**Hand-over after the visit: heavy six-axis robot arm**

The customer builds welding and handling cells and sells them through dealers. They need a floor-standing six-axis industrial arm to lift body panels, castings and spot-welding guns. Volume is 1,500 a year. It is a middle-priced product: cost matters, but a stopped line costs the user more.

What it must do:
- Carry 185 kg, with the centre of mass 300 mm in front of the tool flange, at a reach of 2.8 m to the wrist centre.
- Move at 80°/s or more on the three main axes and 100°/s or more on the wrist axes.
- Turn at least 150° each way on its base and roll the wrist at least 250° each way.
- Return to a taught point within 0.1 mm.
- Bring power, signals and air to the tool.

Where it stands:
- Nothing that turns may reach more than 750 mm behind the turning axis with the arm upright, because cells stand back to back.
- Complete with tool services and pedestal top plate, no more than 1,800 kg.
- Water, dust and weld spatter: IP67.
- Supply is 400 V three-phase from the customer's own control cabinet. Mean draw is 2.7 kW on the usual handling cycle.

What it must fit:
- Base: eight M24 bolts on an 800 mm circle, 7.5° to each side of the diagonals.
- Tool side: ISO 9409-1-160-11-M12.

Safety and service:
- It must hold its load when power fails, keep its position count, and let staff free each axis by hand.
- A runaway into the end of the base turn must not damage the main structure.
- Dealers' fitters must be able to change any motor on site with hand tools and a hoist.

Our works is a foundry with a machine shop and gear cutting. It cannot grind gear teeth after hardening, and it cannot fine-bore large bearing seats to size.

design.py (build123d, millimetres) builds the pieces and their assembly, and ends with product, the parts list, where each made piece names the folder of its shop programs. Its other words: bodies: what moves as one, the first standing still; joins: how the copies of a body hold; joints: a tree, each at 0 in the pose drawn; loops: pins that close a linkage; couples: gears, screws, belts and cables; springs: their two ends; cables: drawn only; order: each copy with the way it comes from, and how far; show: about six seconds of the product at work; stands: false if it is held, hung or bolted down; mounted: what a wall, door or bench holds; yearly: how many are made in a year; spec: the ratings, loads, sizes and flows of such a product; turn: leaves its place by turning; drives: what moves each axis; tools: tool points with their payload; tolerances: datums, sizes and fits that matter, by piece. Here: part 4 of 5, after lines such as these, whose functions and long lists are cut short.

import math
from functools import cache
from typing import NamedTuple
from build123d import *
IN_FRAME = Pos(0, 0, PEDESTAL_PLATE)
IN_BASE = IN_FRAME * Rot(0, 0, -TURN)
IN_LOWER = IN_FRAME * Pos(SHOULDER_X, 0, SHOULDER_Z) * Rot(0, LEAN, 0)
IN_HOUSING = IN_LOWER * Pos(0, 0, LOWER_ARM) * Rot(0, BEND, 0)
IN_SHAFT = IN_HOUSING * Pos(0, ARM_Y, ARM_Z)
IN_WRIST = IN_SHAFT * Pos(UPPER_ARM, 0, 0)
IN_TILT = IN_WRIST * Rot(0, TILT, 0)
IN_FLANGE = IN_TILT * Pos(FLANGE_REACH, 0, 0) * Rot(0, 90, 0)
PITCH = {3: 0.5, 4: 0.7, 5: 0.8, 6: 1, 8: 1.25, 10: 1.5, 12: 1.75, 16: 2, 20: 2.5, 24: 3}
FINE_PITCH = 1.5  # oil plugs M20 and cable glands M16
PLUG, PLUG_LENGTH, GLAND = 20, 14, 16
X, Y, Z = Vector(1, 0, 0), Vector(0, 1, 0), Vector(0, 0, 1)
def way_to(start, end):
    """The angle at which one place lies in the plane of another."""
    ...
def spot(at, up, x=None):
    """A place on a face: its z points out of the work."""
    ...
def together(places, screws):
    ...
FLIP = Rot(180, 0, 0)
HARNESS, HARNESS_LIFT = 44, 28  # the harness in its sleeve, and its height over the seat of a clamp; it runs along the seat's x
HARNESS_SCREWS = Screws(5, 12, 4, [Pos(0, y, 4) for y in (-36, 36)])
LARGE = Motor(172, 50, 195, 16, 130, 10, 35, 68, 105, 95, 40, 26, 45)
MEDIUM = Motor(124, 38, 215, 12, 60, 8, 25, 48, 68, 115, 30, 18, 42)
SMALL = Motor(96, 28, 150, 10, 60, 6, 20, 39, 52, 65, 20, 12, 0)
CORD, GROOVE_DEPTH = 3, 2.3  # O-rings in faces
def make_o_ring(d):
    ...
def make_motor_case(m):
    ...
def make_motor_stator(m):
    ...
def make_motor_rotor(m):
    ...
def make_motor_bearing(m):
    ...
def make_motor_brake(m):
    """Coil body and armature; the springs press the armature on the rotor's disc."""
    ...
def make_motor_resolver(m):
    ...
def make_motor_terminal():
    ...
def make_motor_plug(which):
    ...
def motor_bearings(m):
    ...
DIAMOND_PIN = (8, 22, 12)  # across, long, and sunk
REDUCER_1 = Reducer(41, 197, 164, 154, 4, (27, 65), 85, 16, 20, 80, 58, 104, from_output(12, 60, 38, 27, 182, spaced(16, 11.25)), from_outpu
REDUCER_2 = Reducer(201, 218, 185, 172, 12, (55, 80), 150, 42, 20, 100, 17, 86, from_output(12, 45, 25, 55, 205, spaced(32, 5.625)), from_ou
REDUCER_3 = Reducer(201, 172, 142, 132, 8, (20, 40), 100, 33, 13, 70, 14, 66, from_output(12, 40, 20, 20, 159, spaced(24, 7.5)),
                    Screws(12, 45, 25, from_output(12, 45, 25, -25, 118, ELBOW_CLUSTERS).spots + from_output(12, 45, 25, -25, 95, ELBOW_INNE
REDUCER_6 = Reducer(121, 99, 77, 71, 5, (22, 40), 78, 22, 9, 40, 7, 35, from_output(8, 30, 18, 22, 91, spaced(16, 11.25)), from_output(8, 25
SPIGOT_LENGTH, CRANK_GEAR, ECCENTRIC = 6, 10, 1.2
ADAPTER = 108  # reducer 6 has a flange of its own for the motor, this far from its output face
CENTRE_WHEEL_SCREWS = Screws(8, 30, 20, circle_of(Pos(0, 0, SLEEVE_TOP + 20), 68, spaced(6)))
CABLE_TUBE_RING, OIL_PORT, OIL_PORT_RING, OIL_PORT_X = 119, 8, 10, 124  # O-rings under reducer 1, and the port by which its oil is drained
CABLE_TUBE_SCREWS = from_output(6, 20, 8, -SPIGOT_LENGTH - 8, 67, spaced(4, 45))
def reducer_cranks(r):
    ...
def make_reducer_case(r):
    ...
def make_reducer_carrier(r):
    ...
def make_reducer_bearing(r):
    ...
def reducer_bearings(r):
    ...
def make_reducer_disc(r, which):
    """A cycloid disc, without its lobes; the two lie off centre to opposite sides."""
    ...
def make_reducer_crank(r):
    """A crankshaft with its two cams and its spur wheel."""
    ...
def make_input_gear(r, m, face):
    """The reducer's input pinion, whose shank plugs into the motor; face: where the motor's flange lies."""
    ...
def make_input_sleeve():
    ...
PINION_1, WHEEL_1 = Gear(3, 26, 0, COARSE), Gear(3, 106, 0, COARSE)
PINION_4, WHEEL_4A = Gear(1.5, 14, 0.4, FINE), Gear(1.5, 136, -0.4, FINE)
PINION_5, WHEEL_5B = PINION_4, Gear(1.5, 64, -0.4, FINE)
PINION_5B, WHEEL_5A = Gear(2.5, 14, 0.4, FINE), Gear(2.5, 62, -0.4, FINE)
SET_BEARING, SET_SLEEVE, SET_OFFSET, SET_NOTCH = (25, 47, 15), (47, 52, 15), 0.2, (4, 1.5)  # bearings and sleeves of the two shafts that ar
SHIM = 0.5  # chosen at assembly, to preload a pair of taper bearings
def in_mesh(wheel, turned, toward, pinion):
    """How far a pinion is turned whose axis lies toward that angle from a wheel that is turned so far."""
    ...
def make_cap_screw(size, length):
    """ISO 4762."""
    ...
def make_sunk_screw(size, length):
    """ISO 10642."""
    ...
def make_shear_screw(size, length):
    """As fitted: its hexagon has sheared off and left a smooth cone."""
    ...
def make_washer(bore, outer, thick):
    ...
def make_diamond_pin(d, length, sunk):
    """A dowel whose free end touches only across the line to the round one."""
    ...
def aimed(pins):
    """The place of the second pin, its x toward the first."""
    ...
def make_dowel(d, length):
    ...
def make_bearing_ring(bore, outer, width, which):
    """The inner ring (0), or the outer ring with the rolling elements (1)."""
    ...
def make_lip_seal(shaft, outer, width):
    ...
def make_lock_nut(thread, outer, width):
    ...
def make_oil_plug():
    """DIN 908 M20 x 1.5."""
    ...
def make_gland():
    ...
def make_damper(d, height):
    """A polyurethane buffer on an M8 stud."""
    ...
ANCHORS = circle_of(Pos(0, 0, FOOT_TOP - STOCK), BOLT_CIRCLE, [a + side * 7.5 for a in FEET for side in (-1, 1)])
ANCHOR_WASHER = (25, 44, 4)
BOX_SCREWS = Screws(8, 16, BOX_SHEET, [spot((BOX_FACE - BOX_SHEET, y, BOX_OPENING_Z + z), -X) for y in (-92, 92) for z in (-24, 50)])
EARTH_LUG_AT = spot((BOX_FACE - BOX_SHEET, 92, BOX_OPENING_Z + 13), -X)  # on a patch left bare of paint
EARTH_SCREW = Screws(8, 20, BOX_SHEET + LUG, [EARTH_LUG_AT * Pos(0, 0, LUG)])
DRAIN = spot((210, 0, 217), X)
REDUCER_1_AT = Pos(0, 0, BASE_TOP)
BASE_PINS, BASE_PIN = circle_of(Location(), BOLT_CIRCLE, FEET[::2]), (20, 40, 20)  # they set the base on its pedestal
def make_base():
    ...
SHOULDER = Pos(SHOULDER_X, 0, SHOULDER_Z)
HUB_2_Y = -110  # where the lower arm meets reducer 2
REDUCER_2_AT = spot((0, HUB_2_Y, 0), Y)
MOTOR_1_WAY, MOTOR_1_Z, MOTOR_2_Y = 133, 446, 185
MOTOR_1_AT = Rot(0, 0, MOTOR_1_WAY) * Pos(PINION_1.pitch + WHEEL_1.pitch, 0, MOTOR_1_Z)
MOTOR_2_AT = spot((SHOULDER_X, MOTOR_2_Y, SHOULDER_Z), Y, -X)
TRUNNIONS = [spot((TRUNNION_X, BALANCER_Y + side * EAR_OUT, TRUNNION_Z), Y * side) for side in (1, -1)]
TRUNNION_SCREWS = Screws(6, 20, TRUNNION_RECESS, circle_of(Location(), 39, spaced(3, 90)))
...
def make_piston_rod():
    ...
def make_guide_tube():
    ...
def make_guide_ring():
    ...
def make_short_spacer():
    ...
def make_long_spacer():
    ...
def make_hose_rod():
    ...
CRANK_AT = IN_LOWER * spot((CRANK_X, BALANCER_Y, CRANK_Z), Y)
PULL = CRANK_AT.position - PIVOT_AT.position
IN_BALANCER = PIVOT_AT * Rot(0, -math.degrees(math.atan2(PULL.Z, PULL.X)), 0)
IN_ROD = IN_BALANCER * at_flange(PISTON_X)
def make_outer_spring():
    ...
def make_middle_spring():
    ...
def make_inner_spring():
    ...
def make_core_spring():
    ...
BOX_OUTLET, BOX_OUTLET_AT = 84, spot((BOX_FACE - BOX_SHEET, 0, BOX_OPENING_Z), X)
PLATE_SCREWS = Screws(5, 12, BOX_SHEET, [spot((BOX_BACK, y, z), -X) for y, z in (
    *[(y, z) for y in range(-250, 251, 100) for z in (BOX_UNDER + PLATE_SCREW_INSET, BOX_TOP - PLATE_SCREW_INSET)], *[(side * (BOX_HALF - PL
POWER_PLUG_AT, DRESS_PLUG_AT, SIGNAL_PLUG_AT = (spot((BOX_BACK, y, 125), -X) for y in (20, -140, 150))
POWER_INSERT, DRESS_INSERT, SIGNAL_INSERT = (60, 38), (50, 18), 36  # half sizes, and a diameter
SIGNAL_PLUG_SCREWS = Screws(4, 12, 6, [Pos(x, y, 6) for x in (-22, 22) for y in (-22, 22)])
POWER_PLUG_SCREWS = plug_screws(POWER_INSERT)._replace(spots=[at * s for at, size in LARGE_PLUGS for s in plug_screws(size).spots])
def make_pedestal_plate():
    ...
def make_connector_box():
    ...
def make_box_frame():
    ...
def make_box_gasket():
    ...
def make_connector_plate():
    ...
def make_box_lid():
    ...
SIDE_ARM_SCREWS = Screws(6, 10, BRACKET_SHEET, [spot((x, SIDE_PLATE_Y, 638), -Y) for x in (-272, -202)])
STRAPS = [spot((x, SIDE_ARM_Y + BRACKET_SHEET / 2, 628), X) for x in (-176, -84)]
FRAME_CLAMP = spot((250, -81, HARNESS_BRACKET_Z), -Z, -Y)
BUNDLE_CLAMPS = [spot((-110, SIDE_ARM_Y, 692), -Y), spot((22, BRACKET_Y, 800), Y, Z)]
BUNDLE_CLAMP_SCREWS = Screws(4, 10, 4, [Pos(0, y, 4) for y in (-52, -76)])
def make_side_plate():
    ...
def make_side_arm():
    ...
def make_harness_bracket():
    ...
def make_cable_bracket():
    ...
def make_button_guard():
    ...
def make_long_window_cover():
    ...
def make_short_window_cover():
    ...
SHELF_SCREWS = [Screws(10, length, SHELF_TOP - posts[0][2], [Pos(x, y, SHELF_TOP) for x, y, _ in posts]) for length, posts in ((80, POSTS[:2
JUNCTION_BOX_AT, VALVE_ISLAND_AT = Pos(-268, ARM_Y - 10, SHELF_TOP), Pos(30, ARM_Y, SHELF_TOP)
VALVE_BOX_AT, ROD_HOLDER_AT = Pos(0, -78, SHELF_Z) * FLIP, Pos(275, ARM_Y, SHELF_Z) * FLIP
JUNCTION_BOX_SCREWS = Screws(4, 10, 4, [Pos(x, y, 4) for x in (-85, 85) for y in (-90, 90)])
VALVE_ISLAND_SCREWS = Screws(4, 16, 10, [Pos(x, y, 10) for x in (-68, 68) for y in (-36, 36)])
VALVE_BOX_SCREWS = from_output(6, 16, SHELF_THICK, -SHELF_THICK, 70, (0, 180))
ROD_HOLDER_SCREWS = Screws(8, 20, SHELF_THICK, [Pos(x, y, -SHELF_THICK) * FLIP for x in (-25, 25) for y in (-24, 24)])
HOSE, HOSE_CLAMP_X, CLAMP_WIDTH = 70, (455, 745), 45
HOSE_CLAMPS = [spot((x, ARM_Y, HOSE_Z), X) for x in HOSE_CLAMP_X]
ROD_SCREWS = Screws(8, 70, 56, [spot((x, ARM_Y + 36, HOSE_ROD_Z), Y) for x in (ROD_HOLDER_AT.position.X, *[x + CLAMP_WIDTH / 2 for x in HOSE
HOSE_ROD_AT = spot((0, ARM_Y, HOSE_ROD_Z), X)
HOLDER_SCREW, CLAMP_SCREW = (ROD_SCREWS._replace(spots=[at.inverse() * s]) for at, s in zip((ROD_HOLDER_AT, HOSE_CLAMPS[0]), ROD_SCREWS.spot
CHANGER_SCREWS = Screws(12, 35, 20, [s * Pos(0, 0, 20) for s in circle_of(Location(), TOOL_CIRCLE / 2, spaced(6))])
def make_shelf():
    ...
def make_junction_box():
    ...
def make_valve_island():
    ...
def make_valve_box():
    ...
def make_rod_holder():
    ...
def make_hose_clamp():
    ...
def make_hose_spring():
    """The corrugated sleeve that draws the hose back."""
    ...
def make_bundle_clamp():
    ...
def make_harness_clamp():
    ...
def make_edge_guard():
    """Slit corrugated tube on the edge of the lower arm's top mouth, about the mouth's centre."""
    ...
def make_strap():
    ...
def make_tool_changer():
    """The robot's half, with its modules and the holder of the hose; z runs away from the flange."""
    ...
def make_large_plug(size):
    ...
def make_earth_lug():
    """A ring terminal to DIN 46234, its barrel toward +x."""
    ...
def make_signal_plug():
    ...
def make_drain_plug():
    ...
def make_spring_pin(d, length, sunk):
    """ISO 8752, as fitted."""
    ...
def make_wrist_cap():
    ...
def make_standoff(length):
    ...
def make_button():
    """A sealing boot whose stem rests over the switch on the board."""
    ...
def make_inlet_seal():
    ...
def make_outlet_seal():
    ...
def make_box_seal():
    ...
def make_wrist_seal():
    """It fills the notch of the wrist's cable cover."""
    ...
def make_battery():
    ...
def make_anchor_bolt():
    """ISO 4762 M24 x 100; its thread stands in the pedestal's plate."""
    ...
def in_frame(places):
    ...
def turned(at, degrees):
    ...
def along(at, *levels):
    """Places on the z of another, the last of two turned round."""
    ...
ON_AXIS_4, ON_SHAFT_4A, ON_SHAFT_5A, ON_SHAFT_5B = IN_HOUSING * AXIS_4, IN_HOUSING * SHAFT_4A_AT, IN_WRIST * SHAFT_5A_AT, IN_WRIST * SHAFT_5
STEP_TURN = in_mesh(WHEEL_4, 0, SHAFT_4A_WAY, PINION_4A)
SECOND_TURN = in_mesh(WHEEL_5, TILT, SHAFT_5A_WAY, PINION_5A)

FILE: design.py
FIRST_TURN = in_mesh(WHEEL_5A, SECOND_TURN, SHAFT_5B_WAY, PINION_5B)
STEP_SHAFT_AT, SECOND_SHAFT_AT, FIRST_SHAFT_AT = turned(ON_SHAFT_4A, STEP_TURN), turned(ON_SHAFT_5A, SECOND_TURN), turned(ON_SHAFT_5B, FIRST_TURN)

MOTORS = {1: (LARGE, IN_FRAME * MOTOR_1_AT, "frame"), 2: (LARGE, IN_FRAME * MOTOR_2_AT, "frame"), 3: (LARGE, IN_HOUSING * MOTOR_3_AT, "arm housing"),
          4: (MEDIUM, IN_HOUSING * MOTOR_4_AT, "arm housing"), 5: (MEDIUM, IN_WRIST * MOTOR_5_AT, "upper arm"), 6: (SMALL, IN_TILT * MOTOR_6_AT, "tilt housing")}
ROTOR_TURNS = {1: in_mesh(WHEEL_1, 0, MOTOR_1_WAY, PINION_1) - MOTOR_1_WAY, 4: in_mesh(WHEEL_4A, STEP_TURN, way_to(SHAFT_4A_AT, MOTOR_4_AT), PINION_4),
               5: -in_mesh(WHEEL_5B, FIRST_TURN, way_to(SHAFT_5B_AT, MOTOR_5_AT), PINION_5)}
STATOR_TURNS = {5: -90, 6: 90}  # their sockets face the cables
STATORS = {k: turned(at, STATOR_TURNS.get(k, 0)) for k, (_, at, _) in MOTORS.items()}
ROTORS = {k: turned(at, ROTOR_TURNS.get(k, 0)) for k, (_, at, _) in MOTORS.items()}
MOTOR_PLUGS = [[STATORS[k] * m.plugs[which] for k, (m, _, _) in MOTORS.items()] for which in (0, 1)]
LARGE_MOTORS, MEDIUM_MOTORS = (1, 2, 3), (4, 5)
CAPS = {k: STATORS[k] * Pos(0, 0, GASKET_GAP) for k in (1, 2, 3, 4)}
ON_BAY, ON_TILT_BACK, ON_BOX, ON_CHEEK = IN_FRAME * Pos(0, GASKET_GAP, 0), IN_TILT * Pos(-GASKET_GAP, 0, 0), IN_BASE * Pos(-GASKET_GAP, 0, 0), IN_WRIST * Pos(0, -GASKET_GAP, 0)
# The holes of motors 3 and 5 open into the oil.
MOTOR_SCREWS = {k: f"Motor {k} screw" + (" with thread sealant" if k in (3, 5) else "") for k in MOTORS}

CASES = {1: IN_FRAME * REDUCER_1_AT, 2: IN_FRAME * SHOULDER * REDUCER_2_AT, 3: IN_HOUSING * REDUCER_3_AT, 6: IN_TILT * REDUCER_6_AT}
CARRIERS = {1: IN_BASE * REDUCER_1_AT, 2: IN_LOWER * REDUCER_2_AT, 3: IN_LOWER * ELBOW * REDUCER_3_AT, 6: IN_TILT * REDUCER_6_AT}
INPUT_FACES = {2: MOTOR_2_Y - HUB_2_Y, 3: MOTOR_3_Y - HUB_3_Y, 6: ADAPTER}
INPUTS = {k: ROTORS[k] * Pos(0, 0, -face) for k, face in INPUT_FACES.items()}

REDUCERS = {"Turn": (1, REDUCER_1), "Shoulder": (2, REDUCER_2), "Elbow": (3, REDUCER_3), "Flange": (6, REDUCER_6)}
REDUCER_PINS = [[places[k] * r.pins[which] * Pos(0, 0, -DIAMOND_PIN[2]) for k, r in REDUCERS.values()] for which, places in enumerate((CASES, CARRIERS))]

SHAFT_FLANGE_AT, WRIST_FLANGE_AT = IN_SHAFT * at_flange(SHAFT_FLANGE), IN_SHAFT * at_flange(WRIST_FLANGE)
PIN_AT = CRANK_AT * Pos(0, 0, -FORK_WIDTH / 2)
EYE_AT = IN_BALANCER * spot((PULL.length, 0, 0), Y)
BEARINGS = {
    "Front": (FRONT_BEARING, along(ON_AXIS_4, FRONT_BEARING_X)),
    "Rear": (REAR_BEARING, along(ON_AXIS_4, CASE_FLOOR)),
    "Step": (SET_BEARING, along(ON_SHAFT_4A, CASE_FLOOR, SHAFT_4A_REAR)),
    "Pinion": (PINION_BEARING, [IN_HOUSING * PINION_SEAT * FLIP]),
    "Tilt": (GEAR_BEARING, [IN_WRIST * GEAR_SEAT * FLIP]),
    "Support": (CABLE_BEARING, [IN_WRIST * CABLE_SEAT * FLIP]),
    "Second": (SET_BEARING, along(ON_SHAFT_5A * FLIP, -GEAR_FLOOR, -SHAFT_5_TOP)),
    "First": (SHAFT_5B_BEARING, along(ON_SHAFT_5B * FLIP, -GEAR_FLOOR, -SHAFT_5_TOP)),
    "Eye": (EYE_BEARING, along(EYE_AT, -EYE_BEARING[2] / 2)),
}
# Each sleeve stands on the floor of its seat, those in the covers on a shim.
SLEEVES = [*along(IN_HOUSING * SLEEVES_4_AT * FLIP, -CASE_FLOOR - SET_SLEEVE[2], SET_SLEEVE[2] - SHAFT_4A_REAR), *along(IN_WRIST * SLEEVES_5_AT, GEAR_FLOOR - SET_SLEEVE[2], SHAFT_5_TOP + SET_SLEEVE[2])]
TILT_SEAL_AT, SUPPORT_SEAL_AT = (BEARINGS[name][1][0] * Pos(0, 0, BEARINGS[name][0][2] + 1) for name in ("Tilt", "Support"))
HARNESS_CLAMPS = [IN_FRAME * FRAME_CLAMP, *[IN_LOWER * s for s in ARM_CLAMPS], *[IN_HOUSING * s for s in HOUSING_CLAMPS]]
OIL_PLUGS = [*in_frame(FRAME_PLUGS), *[IN_HOUSING * s for s in HOUSING_PLUGS + GEAR_COVER_PLUGS], *[IN_WRIST * s for s in WRIST_PLUGS], IN_FRAME * SHOULDER_DRAIN]
GLANDS = [at * s for k, at in CAPS.items() for s in MOTORS[k][0].glands]
DAMPERS = [*[IN_LOWER * s for s in DAMPERS_2], *[IN_HOUSING * s for s in DAMPERS_3]]


SCREWS = {  # body, and the set where it stands
    "Base screw": ("base", REDUCER_1.carrier_screws.seen(CARRIERS[1])),
    "Cable tube screw": ("base", CABLE_TUBE_SCREWS.seen(CARRIERS[1])),
    "Box screw with thread lock": ("base", BOX_SCREWS.seen(IN_BASE)),
    "Earth screw with nylon patch": ("base", EARTH_SCREW.seen(IN_BASE)),
    "Plate screw with thread sealant": ("base", PLATE_SCREWS.seen(ON_BOX)),
    "Power plug screw": ("base", POWER_PLUG_SCREWS.seen(ON_BOX)),
    "Signal plug screw": ("base", SIGNAL_PLUG_SCREWS.seen(ON_BOX * SIGNAL_PLUG_AT)),
    "Centre wheel screw": ("centre wheel", CENTRE_WHEEL_SCREWS.seen(CASES[1])),
    "Turn reducer screw": ("frame", REDUCER_1.case_screws.seen(CASES[1])),
    "Shoulder reducer screw": ("frame", REDUCER_2.case_screws.seen(CASES[2])),
    "Trunnion screw": ("frame", together(in_frame(TRUNNIONS), TRUNNION_SCREWS)),
    "Side plate screw with thread lock": ("frame", SIDE_PLATE_SCREWS.seen(IN_FRAME)),
    "Side arm screw with thread lock": ("frame", SIDE_ARM_SCREWS.seen(IN_FRAME)),
    "Harness bracket screw with thread lock": ("frame", HARNESS_BRACKET_SCREWS.seen(IN_FRAME)),
    "Frame clamp screw with thread lock": ("frame", together(HARNESS_CLAMPS[:1], HARNESS_SCREWS)),
    "Arm clamp screw with thread lock": ("lower arm", together(HARNESS_CLAMPS[1:3], HARNESS_SCREWS)),
    "Housing clamp screw with thread lock": ("arm housing", together(HARNESS_CLAMPS[3:], HARNESS_SCREWS)),
    "Bracket screw with thread lock": ("frame", BRACKET_SCREWS.seen(IN_FRAME)),
    "Bundle clamp screw with thread lock": ("frame", together(in_frame(BUNDLE_CLAMPS), BUNDLE_CLAMP_SCREWS)),
    "Board cover screw": ("frame", BAY_SCREWS.seen(ON_BAY)),
    "Measuring board screw with thread lock": ("frame", MEASURING_BOARD_SCREWS.seen(ON_BAY)),
    "Brake board screw with thread lock": ("frame", BRAKE_BOARD_SCREWS.seen(ON_BAY)),
    "Battery screw with nylon patch": ("frame", BATTERY_SCREWS.seen(ON_BAY * BATTERY_AT)),
    "Guard screw with thread lock": ("frame", GUARD_SCREWS.seen(ON_BAY)),
    "Shoulder screw": ("lower arm", REDUCER_2.carrier_screws.seen(CARRIERS[2])),
    "Elbow screw": ("lower arm", REDUCER_3.carrier_screws.seen(CARRIERS[3])),
    "Elbow reducer screw": ("arm housing", REDUCER_3.case_screws.seen(CASES[3])),
    "Gear cover screw": ("arm housing", CASE_SCREWS.seen(IN_HOUSING)),
    "Rear shelf screw": ("arm housing", SHELF_SCREWS[0].seen(IN_HOUSING)),
    "Front shelf screw": ("arm housing", SHELF_SCREWS[1].seen(IN_HOUSING)),
    "Junction box screw with thread lock": ("arm housing", JUNCTION_BOX_SCREWS.seen(IN_HOUSING * JUNCTION_BOX_AT)),
    "Valve island screw": ("arm housing", VALVE_ISLAND_SCREWS.seen(IN_HOUSING * VALVE_ISLAND_AT)),
    "Valve box screw with thread lock": ("arm housing", VALVE_BOX_SCREWS.seen(IN_HOUSING * VALVE_BOX_AT)),
    "Rod holder screw with thread lock": ("arm housing", ROD_HOLDER_SCREWS.seen(IN_HOUSING * ROD_HOLDER_AT)),
    "Hose rod screw": ("arm housing", ROD_SCREWS.seen(IN_HOUSING)),
    "Funnel screw with thread lock": ("upper arm", FUNNEL_SCREWS.seen(IN_SHAFT)),
    "Extender screw": ("upper arm", FLANGE_SCREWS.seen(SHAFT_FLANGE_AT)),
    "Wrist screw": ("upper arm", FLANGE_SCREWS.seen(WRIST_FLANGE_AT)),
    "Arm cover screw": ("upper arm", ARM_COVER_SCREWS.seen(IN_SHAFT)),
    "Channel screw": ("upper arm", CHANNEL_SCREWS.seen(IN_SHAFT)),
    "Window screw with thread lock": ("upper arm", WINDOW_SCREWS.seen(IN_SHAFT)),
    "Wrist gear cover screw": ("upper arm", GEAR_COVER_SCREWS.seen(IN_WRIST)),
    "Wrist cable cover screw": ("upper arm", CABLE_COVER_SCREWS.seen(ON_CHEEK)),
    "Tilt wheel screw": ("tilt housing", WHEEL_5_SCREWS.seen(IN_TILT * GEAR_SIDE)),
    "Support screw": ("tilt housing", SUPPORT_SCREWS.seen(IN_TILT * CABLE_SIDE)),
    "Tilt cover screw": ("tilt housing", TILT_COVER_SCREWS.seen(ON_TILT_BACK)),
    "Flange reducer screw": ("tilt housing", REDUCER_6.case_screws.seen(CASES[6])),
    "Tool flange screw": ("flange", REDUCER_6.carrier_screws.seen(CARRIERS[6])),
    "Changer screw": ("flange", CHANGER_SCREWS.seen(IN_FLANGE)),
    "Balancer cover screw": ("balancer", BARREL_SCREWS.seen(IN_BALANCER)),
    "Lid screw with thread lock": ("balancer", LID_SCREWS.seen(IN_BALANCER)),
    **{MOTOR_SCREWS[k]: (body, (MOTOR_3_SCREWS if k == 3 else m.screws).seen(at)) for k, (m, at, body) in MOTORS.items()},
    **{f"Cap {k} screw": (body, m.cap_screws.seen(CAPS[k])) for k, (m, _, body) in MOTORS.items() if k in CAPS},
}
SUNK, SHEARED = ["Trunnion screw"], ["Balancer cover screw"]
PAINTED = [f"{name} screw" for name in ("Turn reducer", "Shoulder reducer", "Shoulder", "Elbow", "Elbow reducer", "Extender", "Wrist", "Flange reducer", "Balancer cover", "Trunnion", "Gear cover")]


def screws(name):
    size, length, _, spots = SCREWS[name][1]
    return [at * (make_sunk_screw if name in SUNK else make_shear_screw if name in SHEARED else make_cap_screw)(size, length) for at in spots]


def copies(piece, places):
    return [at * piece for at in places]


def rings(name, which):
    size, places = BEARINGS[name]
    return copies(make_bearing_ring(*size, which), places)


if __name__ == "__main__":
    assembly = Compound(children=[
        # base
        IN_BASE * make_pedestal_plate(),  # Pedestal plate-1
        IN_BASE * BASE_PINS[0] * Pos(0, 0, -BASE_PIN[2]) * make_dowel(*BASE_PIN[:2]),  # Base dowel-1
        IN_BASE * aimed(BASE_PINS) * Pos(0, 0, -BASE_PIN[2]) * make_diamond_pin(*BASE_PIN),  # Base pin-1
        IN_BASE * make_base(),  # Base-1
        *copies(make_washer(*ANCHOR_WASHER), [IN_BASE * s for s in ANCHORS]),  # Anchor washer
        *copies(make_anchor_bolt(), [IN_BASE * s * Pos(0, 0, ANCHOR_WASHER[2]) for s in ANCHORS]),  # Anchor bolt
        IN_BASE * DRAIN * make_drain_plug(),  # Drain plug-1
        IN_BASE * make_connector_box(),  # Connector box-1
        IN_BASE * make_box_frame(),  # Box frame-1
        IN_BASE * make_box_lid(),  # Box lid-1
        IN_BASE * BOX_OUTLET_AT * make_box_seal(),  # Box seal-1
        IN_BASE * make_box_gasket(),  # Box gasket-1
        ON_BOX * make_connector_plate(),  # Connector plate-1
        ON_BOX * POWER_PLUG_AT * make_large_plug(POWER_INSERT),  # Power plug-1
        ON_BOX * DRESS_PLUG_AT * make_large_plug(DRESS_INSERT),  # Dress plug-1
        ON_BOX * SIGNAL_PLUG_AT * make_signal_plug(),  # Signal plug-1
        CARRIERS[1] * make_cable_tube(),  # Cable tube-1
        CARRIERS[1] * Pos(0, 0, CORD / 2 - SPIGOT_LENGTH) * make_o_ring(CABLE_TUBE_RING),  # Tube O-ring-1
        CARRIERS[1] * Pos(OIL_PORT_X, 0, CORD / 2) * make_o_ring(OIL_PORT_RING),  # Port O-ring-1
        IN_BASE * EARTH_LUG_AT * make_earth_lug(),  # Earth lug-1
        # frame
        IN_FRAME * make_frame(),  # Frame-1
        IN_FRAME * TUBE_SEAL_AT * FLIP * make_lip_seal(*TUBE_SEAL),  # Tube seal-1
        IN_FRAME * STOP_PIN_AT * make_stop_pin(),  # Stop pin-1
        CASES[1] * make_centre_wheel(),  # Centre wheel-1
        ROTORS[1] * make_turn_pinion(),  # Turn pinion-1
        *copies(make_trunnion_pin(), in_frame(TRUNNIONS)),  # Trunnion pin
        IN_FRAME * make_side_plate(),  # Side plate-1
        IN_FRAME * make_side_arm(),  # Side arm-1
        IN_FRAME * make_harness_bracket(),  # Harness bracket-1
        *copies(make_harness_clamp(), HARNESS_CLAMPS),  # Harness clamp
        IN_FRAME * make_cable_bracket(),  # Cable bracket-1
        *copies(make_bundle_clamp(), in_frame(BUNDLE_CLAMPS)),  # Bundle clamp
        *copies(make_strap(), in_frame(STRAPS)),  # Strap
        IN_FRAME * make_board_gasket(),  # Board gasket-1
        ON_BAY * make_board_cover(),  # Board cover-1
        ON_BAY * MEASURING_BOARD_AT * make_measuring_board(),  # Measuring board-1
        ON_BAY * BRAKE_BOARD_AT * make_brake_board(),  # Brake board-1
        *copies(make_standoff(STANDOFF), [ON_BAY * s for s in STANDOFFS]),  # Board standoff
        *copies(make_standoff(GUARD_STANDOFF), [ON_BAY * s for s in GUARD_SEATS]),  # Guard standoff
        *copies(make_button(), [ON_BAY * s for s in BUTTON_SEATS]),  # Button boot
        ON_BAY * make_button_guard(),  # Button guard-1
        ON_BAY * BATTERY_AT * make_battery(),  # Battery-1
        IN_FRAME * BAY_INLET_AT * make_inlet_seal(),  # Inlet seal-1
        IN_FRAME * BAY_OUTLET_AT * make_outlet_seal(),  # Outlet seal-1
        # balancer
        IN_BALANCER * make_balancer_housing(),  # Balancer housing-1
        IN_BALANCER * make_balancer_cover(),  # Balancer cover-1
        IN_BALANCER * make_balancer_lid(),  # Balancer lid-1
        *copies(make_washer(*TRUNNION_BUSH), [IN_BALANCER * s * FLIP for s in BARREL_BOSSES]),  # Trunnion bush
        IN_BALANCER * at_flange(BARREL_BACK + 7) * make_guide_tube(),  # Guide tube-1
        IN_BALANCER * ALONG_X * make_guide_ring(),  # Guide ring-1
        IN_ROD * make_piston(),  # Piston-1
        IN_ROD * make_piston_rod(),  # Piston rod-1
        IN_ROD * Pos(0, 0, OUTER_SEAT) * make_outer_spring(),  # Outer spring-1
        IN_ROD * Pos(0, 0, MIDDLE_SEAT) * make_middle_spring(),  # Middle spring-1
        IN_ROD * Pos(0, 0, INNER_SEAT) * make_inner_spring(),  # Inner spring-1
        IN_ROD * Pos(0, 0, CORE_SEAT) * make_core_spring(),  # Core spring-1
        EYE_AT * make_rod_eye(),  # Rod eye-1
        PIN_AT * make_crank_pin(),  # Crank pin-1
        PIN_AT * make_crank_sleeve(),  # Crank sleeve-1
        PIN_AT * Pos(0, 0, CRANK_GRIP) * make_washer(*CRANK_WASHER),  # Crank washer-1
        PIN_AT * Pos(0, 0, CRANK_GRIP + CRANK_WASHER[2]) * make_lock_nut(*CRANK_NUT),  # Crank nut-1
        # lower arm and arm housing
        IN_LOWER * make_lower_arm(),  # Lower arm-1

        IN_LOWER * TOP_MOUTH * make_edge_guard(),  # Edge guard-1
        *copies(make_damper(*DAMPER), DAMPERS),  # Damper
        IN_HOUSING * make_arm_housing(),  # Arm housing-1
        IN_HOUSING * make_gear_cover(),  # Gear cover-1
        IN_HOUSING * CASE_DOWELS[0] * Pos(0, 0, -12) * make_dowel(8, 22),  # Gear cover dowel-1
        IN_HOUSING * aimed(CASE_DOWELS) * Pos(0, 0, -12) * make_diamond_pin(8, 22, 12),  # Gear cover pin-1
        ROTORS[4] * make_roll_pinion(),  # Roll pinion-1
        STEP_SHAFT_AT * make_roll_step_shaft(),  # Roll step shaft-1
        STEP_SHAFT_AT * make_roll_step_wheel(),  # Roll step wheel-1
        STEP_SHAFT_AT * ROLL_KEY.solid(),  # Roll step key-1
        ON_AXIS_4 * Pos(0, 0, NOSE_X - FRONT_SEAL[2]) * make_lip_seal(*FRONT_SEAL),  # Front seal-1
        IN_HOUSING * REAR_SEAL_SEAT * FLIP * make_lip_seal(*REAR_SEAL),  # Rear seal-1
        # upper arm
        IN_SHAFT * make_arm_shaft(),  # Arm shaft-1
        ON_AXIS_4 * make_roll_wheel(),  # Roll wheel-1
        ON_AXIS_4 * WHEEL_4_KEY.solid(),  # Roll wheel key-1
        ON_AXIS_4 * Pos(0, 0, WHEEL_4_X[0]) * FLIP * make_lock_nut(*NUT_4),  # Shaft nut-1
        IN_SHAFT * FUNNEL_AT * make_cable_funnel(),  # Cable funnel-1
        IN_SHAFT * make_extender(),  # Extender-1
        *copies(make_dowel(10, 20), [at * FLANGE_DOWEL * Pos(0, 0, -11) for at in (SHAFT_FLANGE_AT, WRIST_FLANGE_AT)]),  # Flange dowel
        IN_SHAFT * make_arm_cover(),  # Arm cover-1
        IN_SHAFT * make_cable_channel(),  # Cable channel-1
        IN_SHAFT * make_long_window_cover(),  # Long window cover-1
        IN_SHAFT * make_short_window_cover(),  # Short window cover-1
        # wrist
        IN_WRIST * make_wrist_housing(),  # Wrist housing-1
        IN_WRIST * make_wrist_gear_cover(),  # Wrist gear cover-1
        ON_CHEEK * make_wrist_cable_cover(),  # Wrist cable cover-1
        IN_WRIST * make_wrist_gasket(),  # Wrist gasket-1
        ON_CHEEK * make_wrist_seal(),  # Wrist seal-1
        IN_WRIST * at_flange(WRIST_BACK + WRIST_CAP[1]) * make_wrist_cap(),  # Wrist cap-1
        IN_WRIST * GEAR_COVER_DOWELS[0] * Pos(0, 0, -10) * make_dowel(6, 18),  # Wrist dowel-1
        IN_WRIST * aimed(GEAR_COVER_DOWELS) * Pos(0, 0, -10) * make_diamond_pin(6, 18, 10),  # Wrist pin-1
        *copies(make_damper(*DAMPER_5), [IN_WRIST * s for s in DAMPERS_5]),  # Wrist damper
        TILT_SEAL_AT * make_lip_seal(*TILT_SEAL),  # Tilt seal-1
        SUPPORT_SEAL_AT * make_lip_seal(*SUPPORT_SEAL),  # Support seal-1
        ROTORS[5] * make_tilt_pinion(),  # Tilt pinion-1
        FIRST_SHAFT_AT * make_tilt_first_shaft(),  # Tilt first shaft-1
        FIRST_SHAFT_AT * make_tilt_first_wheel(),  # Tilt first wheel-1
        FIRST_SHAFT_AT * FIRST_KEY.solid(),  # Tilt first key-1
        SECOND_SHAFT_AT * make_tilt_second_shaft(),  # Tilt second shaft-1
        SECOND_SHAFT_AT * make_tilt_second_wheel(),  # Tilt second wheel-1
        SECOND_SHAFT_AT * SECOND_KEY.solid(),  # Tilt second key-1
        IN_TILT * GEAR_SIDE * make_tilt_wheel(),  # Tilt wheel-1
        IN_TILT * GEAR_SIDE * make_gear_trunnion(),  # Gear trunnion-1
        IN_TILT * GEAR_SIDE * WHEEL_5_PLACES[0] * make_spring_pin(*WHEEL_5_PIN),  # Tilt wheel pin-1
        IN_TILT * CABLE_SIDE * make_support_trunnion(),  # Support trunnion-1
        IN_TILT * make_tilt_housing(),  # Tilt housing-1
        IN_TILT * make_tilt_gasket(),  # Tilt gasket-1
        ON_TILT_BACK * make_tilt_cover(),  # Tilt cover-1
        CARRIERS[6] * make_tool_flange(),  # Tool flange-1
        # dress pack
        IN_HOUSING * make_shelf(),  # Shelf-1
        *copies(make_short_spacer(), [IN_HOUSING * Pos(*p) for p in POSTS[:2]]),  # Short spacer
        *copies(make_long_spacer(), [IN_HOUSING * Pos(*p) for p in POSTS[2:]]),  # Long spacer
        IN_HOUSING * JUNCTION_BOX_AT * make_junction_box(),  # Junction box-1
        IN_HOUSING * VALVE_ISLAND_AT * make_valve_island(),  # Valve island-1
        IN_HOUSING * VALVE_BOX_AT * make_valve_box(),  # Valve box-1
        IN_HOUSING * ROD_HOLDER_AT * make_rod_holder(),  # Rod holder-1
        IN_HOUSING * HOSE_ROD_AT * make_hose_rod(),  # Hose rod-1
        *copies(make_hose_clamp(), [IN_HOUSING * s for s in HOSE_CLAMPS]),  # Hose clamp
        IN_HOUSING * HOSE_CLAMPS[0] * Pos(0, 0, CLAMP_WIDTH) * make_hose_spring(),  # Hose sleeve-1
        IN_FLANGE * make_tool_changer(),  # Tool changer-1
        # motors
        *copies(make_motor_case(LARGE), [STATORS[k] for k in LARGE_MOTORS]),  # Large motor case
        *copies(make_motor_stator(LARGE), [STATORS[k] for k in LARGE_MOTORS]),  # Large motor stator
        *copies(make_motor_rotor(LARGE), [ROTORS[k] for k in LARGE_MOTORS]),  # Large motor rotor
        *copies(make_motor_brake(LARGE), [STATORS[k] for k in LARGE_MOTORS]),  # Large motor brake
        *copies(make_motor_resolver(LARGE), [STATORS[k] for k in LARGE_MOTORS]),  # Large motor resolver
        *copies(make_motor_terminal(), [STATORS[k] * LARGE.terminal for k in LARGE_MOTORS]),  # Large motor socket
        *copies(make_motor_bearing(LARGE), [STATORS[k] * at for k in LARGE_MOTORS for at in motor_bearings(LARGE)]),  # Large motor bearing
        *copies(make_motor_case(MEDIUM), [STATORS[k] for k in MEDIUM_MOTORS]),  # Medium motor case
        *copies(make_motor_stator(MEDIUM), [STATORS[k] for k in MEDIUM_MOTORS]),  # Medium motor stator
        *copies(make_motor_rotor(MEDIUM), [ROTORS[k] for k in MEDIUM_MOTORS]),  # Medium motor rotor
        *copies(make_motor_brake(MEDIUM), [STATORS[k] for k in MEDIUM_MOTORS]),  # Medium motor brake
        *copies(make_motor_resolver(MEDIUM), [STATORS[k] for k in MEDIUM_MOTORS]),  # Medium motor resolver
        *copies(make_motor_terminal(), [STATORS[k] * MEDIUM.terminal for k in MEDIUM_MOTORS]),  # Medium motor socket
        *copies(make_motor_bearing(MEDIUM), [STATORS[k] * at for k in MEDIUM_MOTORS for at in motor_bearings(MEDIUM)]),  # Medium motor bearing
        STATORS[6] * make_motor_case(SMALL),  # Small motor case-1
        STATORS[6] * make_motor_stator(SMALL),  # Small motor stator-1
        ROTORS[6] * make_motor_rotor(SMALL),  # Small motor rotor-1
        STATORS[6] * make_motor_brake(SMALL),  # Small motor brake-1
        STATORS[6] * make_motor_resolver(SMALL),  # Small motor resolver-1
        STATORS[6] * SMALL.terminal * make_motor_terminal(),  # Small motor socket-1
        *copies(make_motor_bearing(SMALL), [STATORS[6] * at for at in motor_bearings(SMALL)]),  # Small motor bearing
        *copies(make_large_motor_cap(), [CAPS[k] for k in LARGE_MOTORS]),  # Large motor cap
        *copies(make_large_cap_gasket(), [STATORS[k] for k in LARGE_MOTORS]),  # Large cap gasket
        CAPS[4] * make_medium_motor_cap(),  # Medium motor cap-1
        STATORS[4] * make_medium_cap_gasket(),  # Medium cap gasket-1
        *copies(make_gland(), GLANDS),  # Gland
        *copies(make_motor_plug(0), MOTOR_PLUGS[0]),  # Motor plug
        *copies(make_motor_plug(1), MOTOR_PLUGS[1]),  # Resolver plug
        *copies(make_o_ring(LARGE.pilot + 6), [STATORS[k] * Pos(0, 0, CORD / 2) for k in LARGE_MOTORS]),  # Large motor O-ring
        *copies(make_o_ring(MEDIUM.pilot + 6), [STATORS[k] * Pos(0, 0, CORD / 2) for k in (4, 5, 6)]),  # Small motor O-ring
        # reducers
        CASES[1] * make_reducer_case(REDUCER_1),  # Turn reducer case-1
        CARRIERS[1] * make_reducer_carrier(REDUCER_1),  # Turn reducer carrier-1
        *copies(make_reducer_bearing(REDUCER_1), [CASES[1] * at for at in reducer_bearings(REDUCER_1)]),  # Turn reducer bearing
        CARRIERS[1] * make_reducer_disc(REDUCER_1, 0),  # Turn reducer front disc-1
        CARRIERS[1] * make_reducer_disc(REDUCER_1, 1),  # Turn reducer rear disc-1
        *copies(make_reducer_crank(REDUCER_1), [CARRIERS[1] * at for at in reducer_cranks(REDUCER_1)]),  # Turn reducer crank
        CASES[1] * make_input_sleeve(),  # Turn reducer input-1
        CASES[1] * Pos(0, 0, REDUCER_1.flange_z[1] - CORD / 2) * make_o_ring(2 * REDUCER_1.body + 3),  # Turn O-ring-1
        CASES[2] * make_reducer_case(REDUCER_2),  # Shoulder reducer case-1
        CARRIERS[2] * make_reducer_carrier(REDUCER_2),  # Shoulder reducer carrier-1
        *copies(make_reducer_bearing(REDUCER_2), [CASES[2] * at for at in reducer_bearings(REDUCER_2)]),  # Shoulder reducer bearing
        CARRIERS[2] * make_reducer_disc(REDUCER_2, 0),  # Shoulder reducer front disc-1
        CARRIERS[2] * make_reducer_disc(REDUCER_2, 1),  # Shoulder reducer rear disc-1
        *copies(make_reducer_crank(REDUCER_2), [CARRIERS[2] * at for at in reducer_cranks(REDUCER_2)]),  # Shoulder reducer crank
        INPUTS[2] * make_input_gear(REDUCER_2, LARGE, INPUT_FACES[2]),  # Shoulder reducer input-1
        CASES[2] * Pos(0, 0, REDUCER_2.flange_z[1] - CORD / 2) * make_o_ring(2 * REDUCER_2.body + 3),  # Shoulder O-ring-1
        CASES[3] * make_reducer_case(REDUCER_3),  # Elbow reducer case-1
        CARRIERS[3] * make_reducer_carrier(REDUCER_3),  # Elbow reducer carrier-1
        *copies(make_reducer_bearing(REDUCER_3), [CASES[3] * at for at in reducer_bearings(REDUCER_3)]),  # Elbow reducer bearing
        CARRIERS[3] * make_reducer_disc(REDUCER_3, 0),  # Elbow reducer front disc-1
        CARRIERS[3] * make_reducer_disc(REDUCER_3, 1),  # Elbow reducer rear disc-1
        *copies(make_reducer_crank(REDUCER_3), [CARRIERS[3] * at for at in reducer_cranks(REDUCER_3)]),  # Elbow reducer crank
        INPUTS[3] * make_input_gear(REDUCER_3, LARGE, INPUT_FACES[3]),  # Elbow reducer input-1
        CASES[3] * Pos(0, 0, REDUCER_3.flange_z[1] - CORD / 2) * make_o_ring(2 * REDUCER_3.body + 3),  # Elbow O-ring-1
        CASES[6] * make_reducer_case(REDUCER_6),  # Flange reducer case-1
        CARRIERS[6] * make_reducer_carrier(REDUCER_6),  # Flange reducer carrier-1
        *copies(make_reducer_bearing(REDUCER_6), [CASES[6] * at for at in reducer_bearings(REDUCER_6)]),  # Flange reducer bearing
        CARRIERS[6] * make_reducer_disc(REDUCER_6, 0),  # Flange reducer front disc-1
        CARRIERS[6] * make_reducer_disc(REDUCER_6, 1),  # Flange reducer rear disc-1
        *copies(make_reducer_crank(REDUCER_6), [CARRIERS[6] * at for at in reducer_cranks(REDUCER_6)]),  # Flange reducer crank
        INPUTS[6] * make_input_gear(REDUCER_6, SMALL, INPUT_FACES[6]),  # Flange reducer input-1
        CASES[6] * Pos(0, 0, REDUCER_6.flange_z[1] - CORD / 2) * make_o_ring(2 * REDUCER_6.body + 3),  # Flange O-ring-1
        *copies(make_oil_plug(), OIL_PLUGS),  # Oil plug
        *copies(make_diamond_pin(*DIAMOND_PIN), REDUCER_PINS[0]),  # Case pin
        *copies(make_diamond_pin(*DIAMOND_PIN), REDUCER_PINS[1]),  # Carrier pin
        # bearings
        *rings("Front", 0),  # Front bearing inner ring
        *rings("Front", 1),  # Front bearing outer ring
        *rings("Rear", 0),  # Rear bearing inner ring
        *rings("Rear", 1),  # Rear bearing outer ring
        *rings("Step", 0),  # Step bearing inner ring
        *rings("Step", 1),  # Step bearing outer ring
        *rings("Tilt", 0),  # Tilt bearing inner ring
        *rings("Tilt", 1),  # Tilt bearing outer ring
        *rings("Support", 0),  # Support bearing inner ring
        *rings("Support", 1),  # Support bearing outer ring
        *rings("Second", 0),  # Second bearing inner ring
        *rings("Second", 1),  # Second bearing outer ring
        *rings("First", 0),  # First bearing inner ring
        *rings("First", 1),  # First bearing outer ring
        *rings("Pinion", 0),  # Pinion bearing inner ring
        *rings("Pinion", 1),  # Pinion bearing outer ring
        *rings("Eye", 0),  # Eye bearing inner ring
        *rings("Eye", 1),  # Eye bearing outer ring
        *copies(make_eccentric_sleeve(), SLEEVES),  # Eccentric sleeve
        *copies(make_washer(*SLEEVE_SHIM), [at * FLIP for at in SLEEVES[1::2]]),  # Sleeve shim
        ON_SHAFT_5B * Pos(0, 0, SHAFT_5_TOP + SHAFT_5B_BEARING[2]) * make_washer(*FIRST_SHIM),  # First shim-1
        IN_TILT * CABLE_SIDE * Pos(0, 0, SUPPORT_SHOULDER - SHIM) * make_washer(*SUPPORT_SHIM),  # Support shim-1
        # screws
        *screws("Base screw"),  # Base screw
        *screws("Cable tube screw"),  # Cable tube screw
        *screws("Box screw with thread lock"),  # Box screw with thread lock
        *screws("Earth screw with nylon patch"),  # Earth screw with nylon patch
        *screws("Plate screw with thread sealant"),  # Plate screw with thread sealant
        *screws("Power plug screw"),  # Power plug screw
        *screws("Signal plug screw"),  # Signal plug screw
        *screws("Centre wheel screw"),  # Centre wheel screw
        *screws("Turn reducer screw"),  # Turn reducer screw
        *screws("Shoulder reducer screw"),  # Shoulder reducer screw
        *screws("Trunnion screw"),  # Trunnion screw
        *screws("Side plate screw with thread lock"),  # Side plate screw with thread lock
        *screws("Side arm screw with thread lock"),  # Side arm screw with thread lock
        *screws("Harness bracket screw with thread lock"),  # Harness bracket screw with thread lock
        *screws("Frame clamp screw with thread lock"),  # Frame clamp screw with thread lock
        *screws("Arm clamp screw with thread lock"),  # Arm clamp screw with thread lock
        *screws("Housing clamp screw with thread lock"),  # Housing clamp screw with thread lock
        *screws("Bracket screw with thread lock"),  # Bracket screw with thread lock
        *screws("Bundle clamp screw with thread lock"),  # Bundle clamp screw with thread lock
        *screws("Board cover screw"),  # Board cover screw
        *screws("Measuring board screw with thread lock"),  # Measuring board screw with thread lock
        *screws("Brake board screw with thread lock"),  # Brake board screw with thread lock
        *screws("Battery screw with nylon patch"),  # Battery screw with nylon patch
        *screws("Guard screw with thread lock"),  # Guard screw with thread lock
        *screws("Shoulder screw"),  # Shoulder screw
        *screws("Elbow screw"),  # Elbow screw
        *screws("Elbow reducer screw"),  # Elbow reducer screw
        *screws("Gear cover screw"),  # Gear cover screw
        *screws("Rear shelf screw"),  # Rear shelf screw
        *screws("Front shelf screw"),  # Front shelf screw
        *screws("Junction box screw with thread lock"),  # Junction box screw with thread lock
        *screws("Valve island screw"),  # Valve island screw
        *screws("Valve box screw with thread lock"),  # Valve box screw with thread lock
        *screws("Rod holder screw with thread lock"),  # Rod holder screw with thread lock
        *screws("Hose rod screw"),  # Hose rod screw
        *screws("Funnel screw with thread lock"),  # Funnel screw with thread lock
        *screws("Extender screw"),  # Extender screw
        *screws("Wrist screw"),  # Wrist screw
        *screws("Arm cover screw"),  # Arm cover screw
        *screws("Channel screw"),  # Channel screw
        *screws("Window screw with thread lock"),  # Window screw with thread lock
        *screws("Wrist gear cover screw"),  # Wrist gear cover screw
        *screws("Wrist cable cover screw"),  # Wrist cable cover screw
        *screws("Tilt wheel screw"),  # Tilt wheel screw
        *screws("Support screw"),  # Support screw
        *screws("Tilt cover screw"),  # Tilt cover screw
        *screws("Flange reducer screw"),  # Flange reducer screw
        *screws("Tool flange screw"),  # Tool flange screw
        *screws("Changer screw"),  # Changer screw
        *screws("Balancer cover screw"),  # Balancer cover screw
        *screws("Lid screw with thread lock"),  # Lid screw with thread lock
        *screws("Motor 1 screw"),  # Motor 1 screw
        *screws("Motor 2 screw"),  # Motor 2 screw
        *screws("Motor 3 screw with thread sealant"),  # Motor 3 screw with thread sealant
        *screws("Motor 4 screw"),  # Motor 4 screw
        *screws("Motor 5 screw with thread sealant"),  # Motor 5 screw with thread sealant
        *screws("Motor 6 screw"),  # Motor 6 screw
        *screws("Cap 1 screw"),  # Cap 1 screw
        *screws("Cap 2 screw"),  # Cap 2 screw
        *screws("Cap 3 screw"),  # Cap 3 screw
        *screws("Cap 4 screw"),  # Cap 4 screw
    ])


# ---------------------------------------------------------------- parts list
ORANGE, DARK, GREY, BLACK = "#e4531e paint", "#2c3436 paint", "#9aa0a0 paint", "#18181a plastic"
IRON, ALUMINIUM, GEAR_STEEL, TEMPERED, SHEET = "ductile iron", "aluminium A356", "case-hardening steel 16MnCr5", "alloy steel 42CrMo4", "mild steel S235"
MADE = [
    (IRON, ORANGE, "Base, Frame, Lower arm, Arm housing, Arm shaft, Extender, Wrist housing, Tilt housing, Balancer housing, Balancer cover"),
    (IRON, "cast iron", "Piston, Cable tube, Rod eye"),
    (ALUMINIUM, ORANGE, "Gear cover, Wrist gear cover, Wrist cable cover, Arm cover, Cable channel, Tilt cover, Board cover, Large motor cap, Medium motor cap"),
    (GEAR_STEEL, "steel", "Centre wheel, Turn pinion, Roll pinion, Roll step wheel, Roll step shaft, Roll wheel, Tilt pinion, Tilt first wheel, Tilt first shaft, Tilt second wheel, Tilt second shaft, Tilt wheel"),
    (TEMPERED, "steel", "Tool flange, Gear trunnion, Support trunnion, Crank pin, Crank sleeve, Eccentric sleeve, Guide tube"),
    (TEMPERED, ORANGE, "Trunnion pin"),
    (TEMPERED, "chrome", "Piston rod"),
    ("phosphor bronze", "bronze", "Guide ring"),
    ("spring steel", "blackened steel", "Outer spring, Middle spring, Inner spring, Core spring"),
    (SHEET, "zinc steel", "Short spacer, Long spacer, Hose rod"),
    (SHEET, GREY, "Connector box, Box frame, Box lid, Connector plate"),
    (SHEET, ORANGE, "Balancer lid, Stop pin"),
    (SHEET, "#d2d6d8 paint", "Pedestal plate"),
    (SHEET, DARK, "Side plate, Side arm, Cable bracket, Harness bracket, Button guard, Long window cover, Short window cover, Shelf"),
    ("PA6", "#d8cdb0 plastic", "Cable funnel"),
    ("rubber NBR", BLACK, "Board gasket, Box gasket, Wrist gasket, Tilt gasket, Large cap gasket, Medium cap gasket"),
    ("FR4", "#1d6b3a plastic", "Measuring board, Brake board"),
]


def xyz(v):
    return [round(c, 4) for c in v]


def heading(place, way=Z):
    return xyz((place * Pos(way)).position - place.position)


def thread(male, d, start, end, pitch=0, at=Location()):
    return {"male": male, "d": d, "pitch": pitch or PITCH[d], "from": xyz((at * Pos(0, 0, start)).position), "to": xyz((at * Pos(0, 0, end)).position)}


def threads(holes):
    return [thread(False, h.tap, 0, -h.thread, h.pitch, h.at) for h in holes]


def bought(name, finish, material, grams, *cut_threads):
    return {"bought": name, "finish": finish, "material": material, "grams": grams, **({"threads": list(cut_threads)} if cut_threads else {})}


def motor_pieces(size, m, name, grams):
    parts = [("case", ORANGE, "aluminium"), ("stator", "copper", "steel"), ("rotor", "steel", "steel"), ("bearing", "steel", "steel"), ("brake", "blackened steel", "steel"), ("resolver", "zinc steel", "steel"), ("socket", BLACK, "PA6")]
    holes = threads(m.cap_screws.tapped()) if m.cap else []
    return {f"{size} motor {part}": bought(name, finish, material, g, *(holes if part == "case" else [])) for (part, finish, material), g in zip(parts, grams)}


def reducer_pieces(joint, r, torque, grams):
    holes = {"carrier": r.carrier_screws.tapped() + (CABLE_TUBE_SCREWS.tapped() if r is REDUCER_1 else []), "input": CENTRE_WHEEL_SCREWS.tapped(through=12) if r is REDUCER_1 else [],
             "case": SMALL.screws.seen(Pos(0, 0, ADAPTER)).tapped() if r is REDUCER_6 else []}
    name = f"cycloidal reducer {r.ratio}:1, {torque} N m, with main bearings" + (" (taper rollers, 20 kN m, 40 at a stop)" if r is REDUCER_1 else "")
    parts = ["case", "carrier", "bearing", "front disc", "rear disc", "crank", "input"]
    return {**{f"{joint} reducer {part}": bought(name, ORANGE if part == "case" else "steel", "steel", g, *threads(holes.get(part, []))) for part, g in zip(parts, grams)},
            f"{joint} O-ring": {"bought": f"ORING {2 * r.body + 3}x{CORD}"}}


def bearing_pieces(name, kind, grams):
    size = "x".join(map(str, BEARINGS[name][0]))
    return {f"{name} bearing {ring} ring": bought(f"{kind} {size}", "steel", "steel", round(grams * share)) for ring, share in (("inner", 0.4), ("outer", 0.6))}


def seal(size, grams):
    return bought("lip seal FKM " + "x".join(map(str, size)), "#5a3a2a plastic", "rubber FKM", grams)


def shim(size, grams):
    return bought("shim ring " + "x".join(map(str, size)), "steel", "steel", grams)


def diamond_pin(d, length, grams):
    return bought(f"diamond locating pin {d}x{length}, hardened and ground, shank p6", "steel", "steel", grams)


def key(k, grams):
    return bought(f"parallel key DIN 6885 {'B' if k.corner else 'A'} {k.width}x{k.height}x{k.z1 - k.z0}", "steel", "steel", grams)


PIECES = {
    **{name: {"folder": name.lower().replace(" ", "_"), "material": material, "finish": finish} for material, finish, names in MADE for name in names.split(", ")},
    **motor_pieces("Large", LARGE, "AC servo motor 400 V 36 N m 3400 rpm, 24 V brake 45 N m, resolver, thermistor", (5000, 8300, 7700, 170, 2700, 220, 15)),
    **motor_pieces("Medium", MEDIUM, "AC servo motor 400 V 17 N m 3300 rpm, 24 V brake 22 N m, resolver, thermistor", (3000, 5200, 3900, 95, 1300, 170, 15)),
    **motor_pieces("Small", SMALL, "AC servo motor 400 V 6 N m 4000 rpm, 24 V brake 8 N m, resolver, thermistor", (1500, 1600, 1350, 45, 420, 120, 15)),
    **reducer_pieces("Turn", REDUCER_1, 5400, (21900, 23400, 2800, 3650, 3650, 980, 2900)),
    **reducer_pieces("Shoulder", REDUCER_2, 7000, (25400, 60600, 3150, 15700, 15700, 2300, 1050)),
    **reducer_pieces("Elbow", REDUCER_3, 5400, (11200, 26200, 1030, 4950, 4950, 1070, 230)),
    **reducer_pieces("Flange", REDUCER_6, 600, (5950, 5350, 260, 1100, 1100, 295, 45)),
    **bearing_pieces("Front", "taper roller bearing 32926", 2400), **bearing_pieces("Rear", "taper roller bearing 32924", 1800), **bearing_pieces("Step", "taper roller bearing 32005", 110),
    **bearing_pieces("Tilt", "deep groove ball bearing 61920 C3", 830), **bearing_pieces("Support", "deep groove ball bearing 61916 C3", 380), **bearing_pieces("Pinion", "cylindrical roller bearing NJ 202", 48),
    **bearing_pieces("Second", "taper roller bearing 32005", 110), **bearing_pieces("First", "taper roller bearing 32004", 100), **bearing_pieces("Eye", "sealed spherical roller bearing BS2-2207-2RS", 520),
    "Sleeve shim": shim(SLEEVE_SHIM, 3), "First shim": shim(FIRST_SHIM, 3), "Support shim": shim(SUPPORT_SHIM, 4),
    "Tube seal": seal(TUBE_SEAL, 60), "Front seal": seal(FRONT_SEAL, 200), "Rear seal": seal(REAR_SEAL, 65), "Tilt seal": seal(TILT_SEAL, 45), "Support seal": seal(SUPPORT_SEAL, 30),
    "Wrist cap": bought("sealing end cap NBR {}x{}".format(*WRIST_CAP), BLACK, "rubber NBR", 150),
    "Roll step key": key(ROLL_KEY, 7), "Roll wheel key": key(WHEEL_4_KEY, 125), "Tilt first key": key(FIRST_KEY, 5), "Tilt second key": key(SECOND_KEY, 10),
    "Large motor O-ring": {"bought": f"ORING {LARGE.pilot + 6}x{CORD}"}, "Small motor O-ring": {"bought": f"ORING {MEDIUM.pilot + 6}x{CORD}"},
    "Tube O-ring": {"bought": f"ORING {CABLE_TUBE_RING}x{CORD}"}, "Port O-ring": {"bought": f"ORING {OIL_PORT_RING}x{CORD}"},
    "Earth lug": bought("ring terminal M8 for 6 mm2, tinned", "nickel", "copper", 5),
    "Gear cover dowel": {"bought": "ISO2338 8x22"}, "Flange dowel": {"bought": "ISO2338 10x20"}, "Wrist dowel": {"bought": "ISO2338 6x18"},
    "Gear cover pin": diamond_pin(8, 22, 6), "Wrist pin": diamond_pin(6, 18, 3), "Case pin": diamond_pin(*DIAMOND_PIN[:2], 6), "Carrier pin": diamond_pin(*DIAMOND_PIN[:2], 6),
    "Base dowel": {"bought": "ISO2338 {}x{}".format(*BASE_PIN)}, "Base pin": diamond_pin(*BASE_PIN[:2], 75),
    "Tilt wheel pin": bought("slotted spring pin ISO 8752 {}x{}".format(*WHEEL_5_PIN), "blackened steel", "steel", 42),
    "Anchor washer": {"bought": "ISO7089 M24"}, "Crank washer": bought("plain washer 31x56x4, hardened", "zinc steel", "steel", 54),
    "Anchor bolt": bought("socket cap screw M24x100 8.8", "blackened steel", "steel", 480, thread(True, 24, 0, -100)),
    "Shaft nut": bought("lock nut KM 21", "steel", "steel", 840, thread(False, NUT_4[0], 0, NUT_4[2], 2)),
    "Crank nut": bought("lock nut KM 6", "steel", "steel", 43, thread(False, CRANK_NUT[0], 0, CRANK_NUT[2], CRANK_NUT_PITCH)),
    "Trunnion bush": bought("plain bush ISO 4379 50x56x20, with graphite plugs", "bronze", "bronze", 85),
    "Damper": bought("polyurethane buffer 30x16, M8", BLACK, "rubber", 25, thread(True, 8, 0, -10)),
    "Wrist damper": bought("polyurethane buffer 22x17, M8, with thread sealant", BLACK, "rubber", 15, thread(True, 8, 0, -10)),
    "Oil plug": bought("screw plug DIN 908 M20x1.5, with thread sealant", ORANGE, "steel", 45, thread(True, PLUG, 0, -PLUG_LENGTH, FINE_PITCH)),
    "Drain plug": bought("oil drain valve M20x1.5 with cap", "#1c2f5a plastic", "steel", 140, thread(True, PLUG, 0, -10, FINE_PITCH)),
    "Gland": bought("cable gland M16x1.5", "nickel", "brass", 22, thread(True, GLAND, 0, -7, FINE_PITCH)),
    "Power plug": bought("keyed modular power connector 500 V, 9 poles of 70 A, 9 of 40 A, 6 of 10 A and earth, IP67", "#55595c paint", "aluminium", 1500),
    "Motor plug": bought("keyed motor plug 500 V, 30 A and 60 A at peak, with earth and brake contacts", BLACK, "PA6", 15),
    "Resolver plug": bought("keyed resolver plug 8-pole", BLACK, "PA6", 8),
    "Dress plug": bought("keyed modular connector for tool power, bus and air, IP67", "#55595c paint", "aluminium", 900),
    "Signal plug": bought("keyed signal connector 12-pole 60 V 5 A, IP67", "#55595c paint", "aluminium", 260),
    "Board standoff": bought(f"hexagon spacer M4x{STANDOFF}, male-female", "nickel", "brass", 9, thread(True, 4, 0, -6), thread(False, 4, STANDOFF, STANDOFF - 9)),
    "Guard standoff": bought(f"hexagon spacer M4x{GUARD_STANDOFF}, male-female, with thread sealant", "nickel", "brass", 8, thread(True, 4, 0, -6), thread(False, 4, GUARD_STANDOFF, GUARD_STANDOFF - 9)),
    "Button boot": bought("sealing boot for a push button, 10 mm hole", BLACK, "silicone", 2),
    "Battery": bought("lithium battery pack 7.2 V 17 Ah with protection and plug", "#2b4c8c plastic", "ABS", 210),
    "Inlet seal": bought(f"split sealing insert for 8 cables, {BAY_INLET} mm", BLACK, "rubber EPDM", 35),
    "Outlet seal": bought(f"split sealing insert for 8 cables, {BAY_OUTLET} mm", BLACK, "rubber EPDM", 20),
    "Box seal": bought(f"split sealing insert for 12 cables, {BOX_OUTLET} mm", BLACK, "rubber EPDM", 50),
    "Wrist seal": bought("split sealing insert for 4 cables, 40x18", BLACK, "rubber EPDM", 12),
    "Harness clamp": bought(f"hinged cable clamp for a {HARNESS} mm harness", BLACK, "PA6", 40),
    "Edge guard": bought(f"corrugated edge protector, a clip for a {ARM_WALL} mm wall", BLACK, "PA6", 25),
    "Bundle clamp": bought("cable clamp for a 60 mm bundle", BLACK, "PA6", 60),
    "Strap": bought("hook-and-loop strap 40 mm", "#1d78c8 plastic", "fabric", 12),
    "Junction box": bought("terminal box 210x156x125, IP67", "#b4b4ae paint", "steel", 3800),
    "Valve island": bought("valve terminal, five 5/2 valves 24 V", BLACK, "aluminium", 2600),
    "Valve box": bought("air service unit in a housing", "#a9c4d8 paint", "aluminium", 1900, *threads(VALVE_BOX_SCREWS.tapped())),
    "Rod holder": bought("holder for a 40 mm tube", "#3a3634 paint", "aluminium", 950, *threads(ROD_HOLDER_SCREWS.tapped() + HOLDER_SCREW.tapped())),
    "Hose clamp": bought("conduit clamp NW 70 for a 40 mm tube", BLACK, "aluminium", 620, *threads(CLAMP_SCREW.tapped())),
    "Hose sleeve": bought("spring sleeve for conduit NW 70", BLACK, "PA6", 380),
    "Tool changer": bought("tool changer, robot side, for ISO 9409-1-160", "#1b1b1d paint", "aluminium", 13000),
    **{name: {"bought": f"{'ISO10642' if name in SUNK else 'ISO4762'} M{s.size}x{s.length}", "finish": ORANGE if name in PAINTED else "zinc steel" if s.size < 10 else "blackened steel"} for name, (_, s) in SCREWS.items()},
}
PIECES["Balancer cover screw"] = bought(f"shear-off screw M{BARREL_SCREWS.size}x{BARREL_SCREWS.length} 8.8, cone head", ORANGE, "steel", 42, thread(True, BARREL_SCREWS.size, 0, -BARREL_SCREWS.length))
PIECES["Frame"]["threads"] = threads([STOP_PIN_HOLE])
PIECES["Stop pin"]["threads"] = [thread(True, 16, STOP_PIN_TIP, -STOP_PIN_SOCKET - 4)]
PIECES["Piston"]["threads"] = [thread(False, ROD_THREAD, 0, PISTON_HUB, ROD_PITCH)]
PIECES["Piston rod"]["threads"] = [thread(True, ROD_THREAD, 0, PISTON_HUB - 4, ROD_PITCH), thread(False, EYE_THREAD, ROD_LENGTH, ROD_LENGTH - EYE_DEPTH, EYE_PITCH)]
PIECES["Rod eye"]["threads"] = [thread(True, EYE_THREAD, 0, -EYE_DEPTH, EYE_PITCH, EYE_END.at)]


# ---------------------------------------------------------------- bodies and joints
def some(name, *numbers):
    return [f"{name}-{n}" for n in numbers]


def every(name, count=0):
    return some(name, *range(1, 1 + (count or len(SCREWS[name][1].spots))))


def one(names):
    return [f"{name}-1" for name in names.split(", ")]


def motor_part(k, part):
    size, n = ("Large", k) if k in LARGE_MOTORS else ("Medium", k - 3) if k in MEDIUM_MOTORS else ("Small", 1)
    return some(f"{size} motor {part}", *((2 * n - 1, 2 * n) if part == "bearing" else (n,)))


def motor_still(k):
    return [c for part in ("case", "stator", "bearing", "brake", "resolver", "socket") for c in motor_part(k, part)]


def motor_ring(k):
    return some("Large motor O-ring", k) if k in LARGE_MOTORS else some("Small motor O-ring", k - 3)


def motor_cover(k):
    return some("Large motor cap", k) if k in LARGE_MOTORS else one("Medium motor cap")


def motor_gasket(k):
    return some("Large cap gasket", k) if k in LARGE_MOTORS else one("Medium cap gasket")


def motor_plugs(k):
    return some("Motor plug", k) + some("Resolver plug", k)

def reducer_pin(joint, side):
    return some(f"{side} pin", 1 + list(REDUCERS).index(joint))


def case_side(joint):
    return one(f"{joint} reducer case") + every(f"{joint} reducer bearing", 2)


def carrier_side(joint):
    return one(f"{joint} reducer carrier, {joint} reducer front disc, {joint} reducer rear disc") + every(f"{joint} reducer crank", 3)


def inner(name, *numbers):
    return some(f"{name} bearing inner ring", *(numbers or (1,)))


def outer(name, *numbers):
    return some(f"{name} bearing outer ring", *(numbers or (1,)))


PINIONS = {1: "Turn pinion-1", 2: "Shoulder reducer input-1", 3: "Elbow reducer input-1", 4: "Roll pinion-1", 5: "Tilt pinion-1", 6: "Flange reducer input-1"}
BODIES = {
    "base": one("Pedestal plate, Base dowel, Base pin, Base, Cable tube, Tube O-ring, Port O-ring, Earth lug, Drain plug, Connector box, Box frame, Box lid, Box seal, Box gasket, Connector plate, Power plug, Dress plug, Signal plug")
    + every("Anchor washer", 8) + every("Anchor bolt", 8) + carrier_side("Turn") + some("Carrier pin", 1),
    "frame": one("Frame, Tube seal, Stop pin, Side plate, Side arm, Cable bracket, Harness bracket, Harness clamp, Board gasket, Board cover, Measuring board, Brake board, Button guard, Battery, Inlet seal, Outlet seal, Turn O-ring, Shoulder O-ring")
    + case_side("Turn") + case_side("Shoulder") + some("Case pin", 1, 2)
    + every("Trunnion pin", 2) + every("Bundle clamp", 2) + every("Strap", 2) + every("Board standoff", 4) + every("Guard standoff", 2) + every("Button boot", 6) + some("Oil plug", 1, 2, 3, 4, 11),
    "lower arm": one("Lower arm, Edge guard, Crank pin, Crank sleeve, Crank washer, Crank nut") + inner("Eye") + some("Damper", 1, 2) + some("Harness clamp", 2, 3) + carrier_side("Shoulder") + carrier_side("Elbow") + some("Carrier pin", 2, 3),
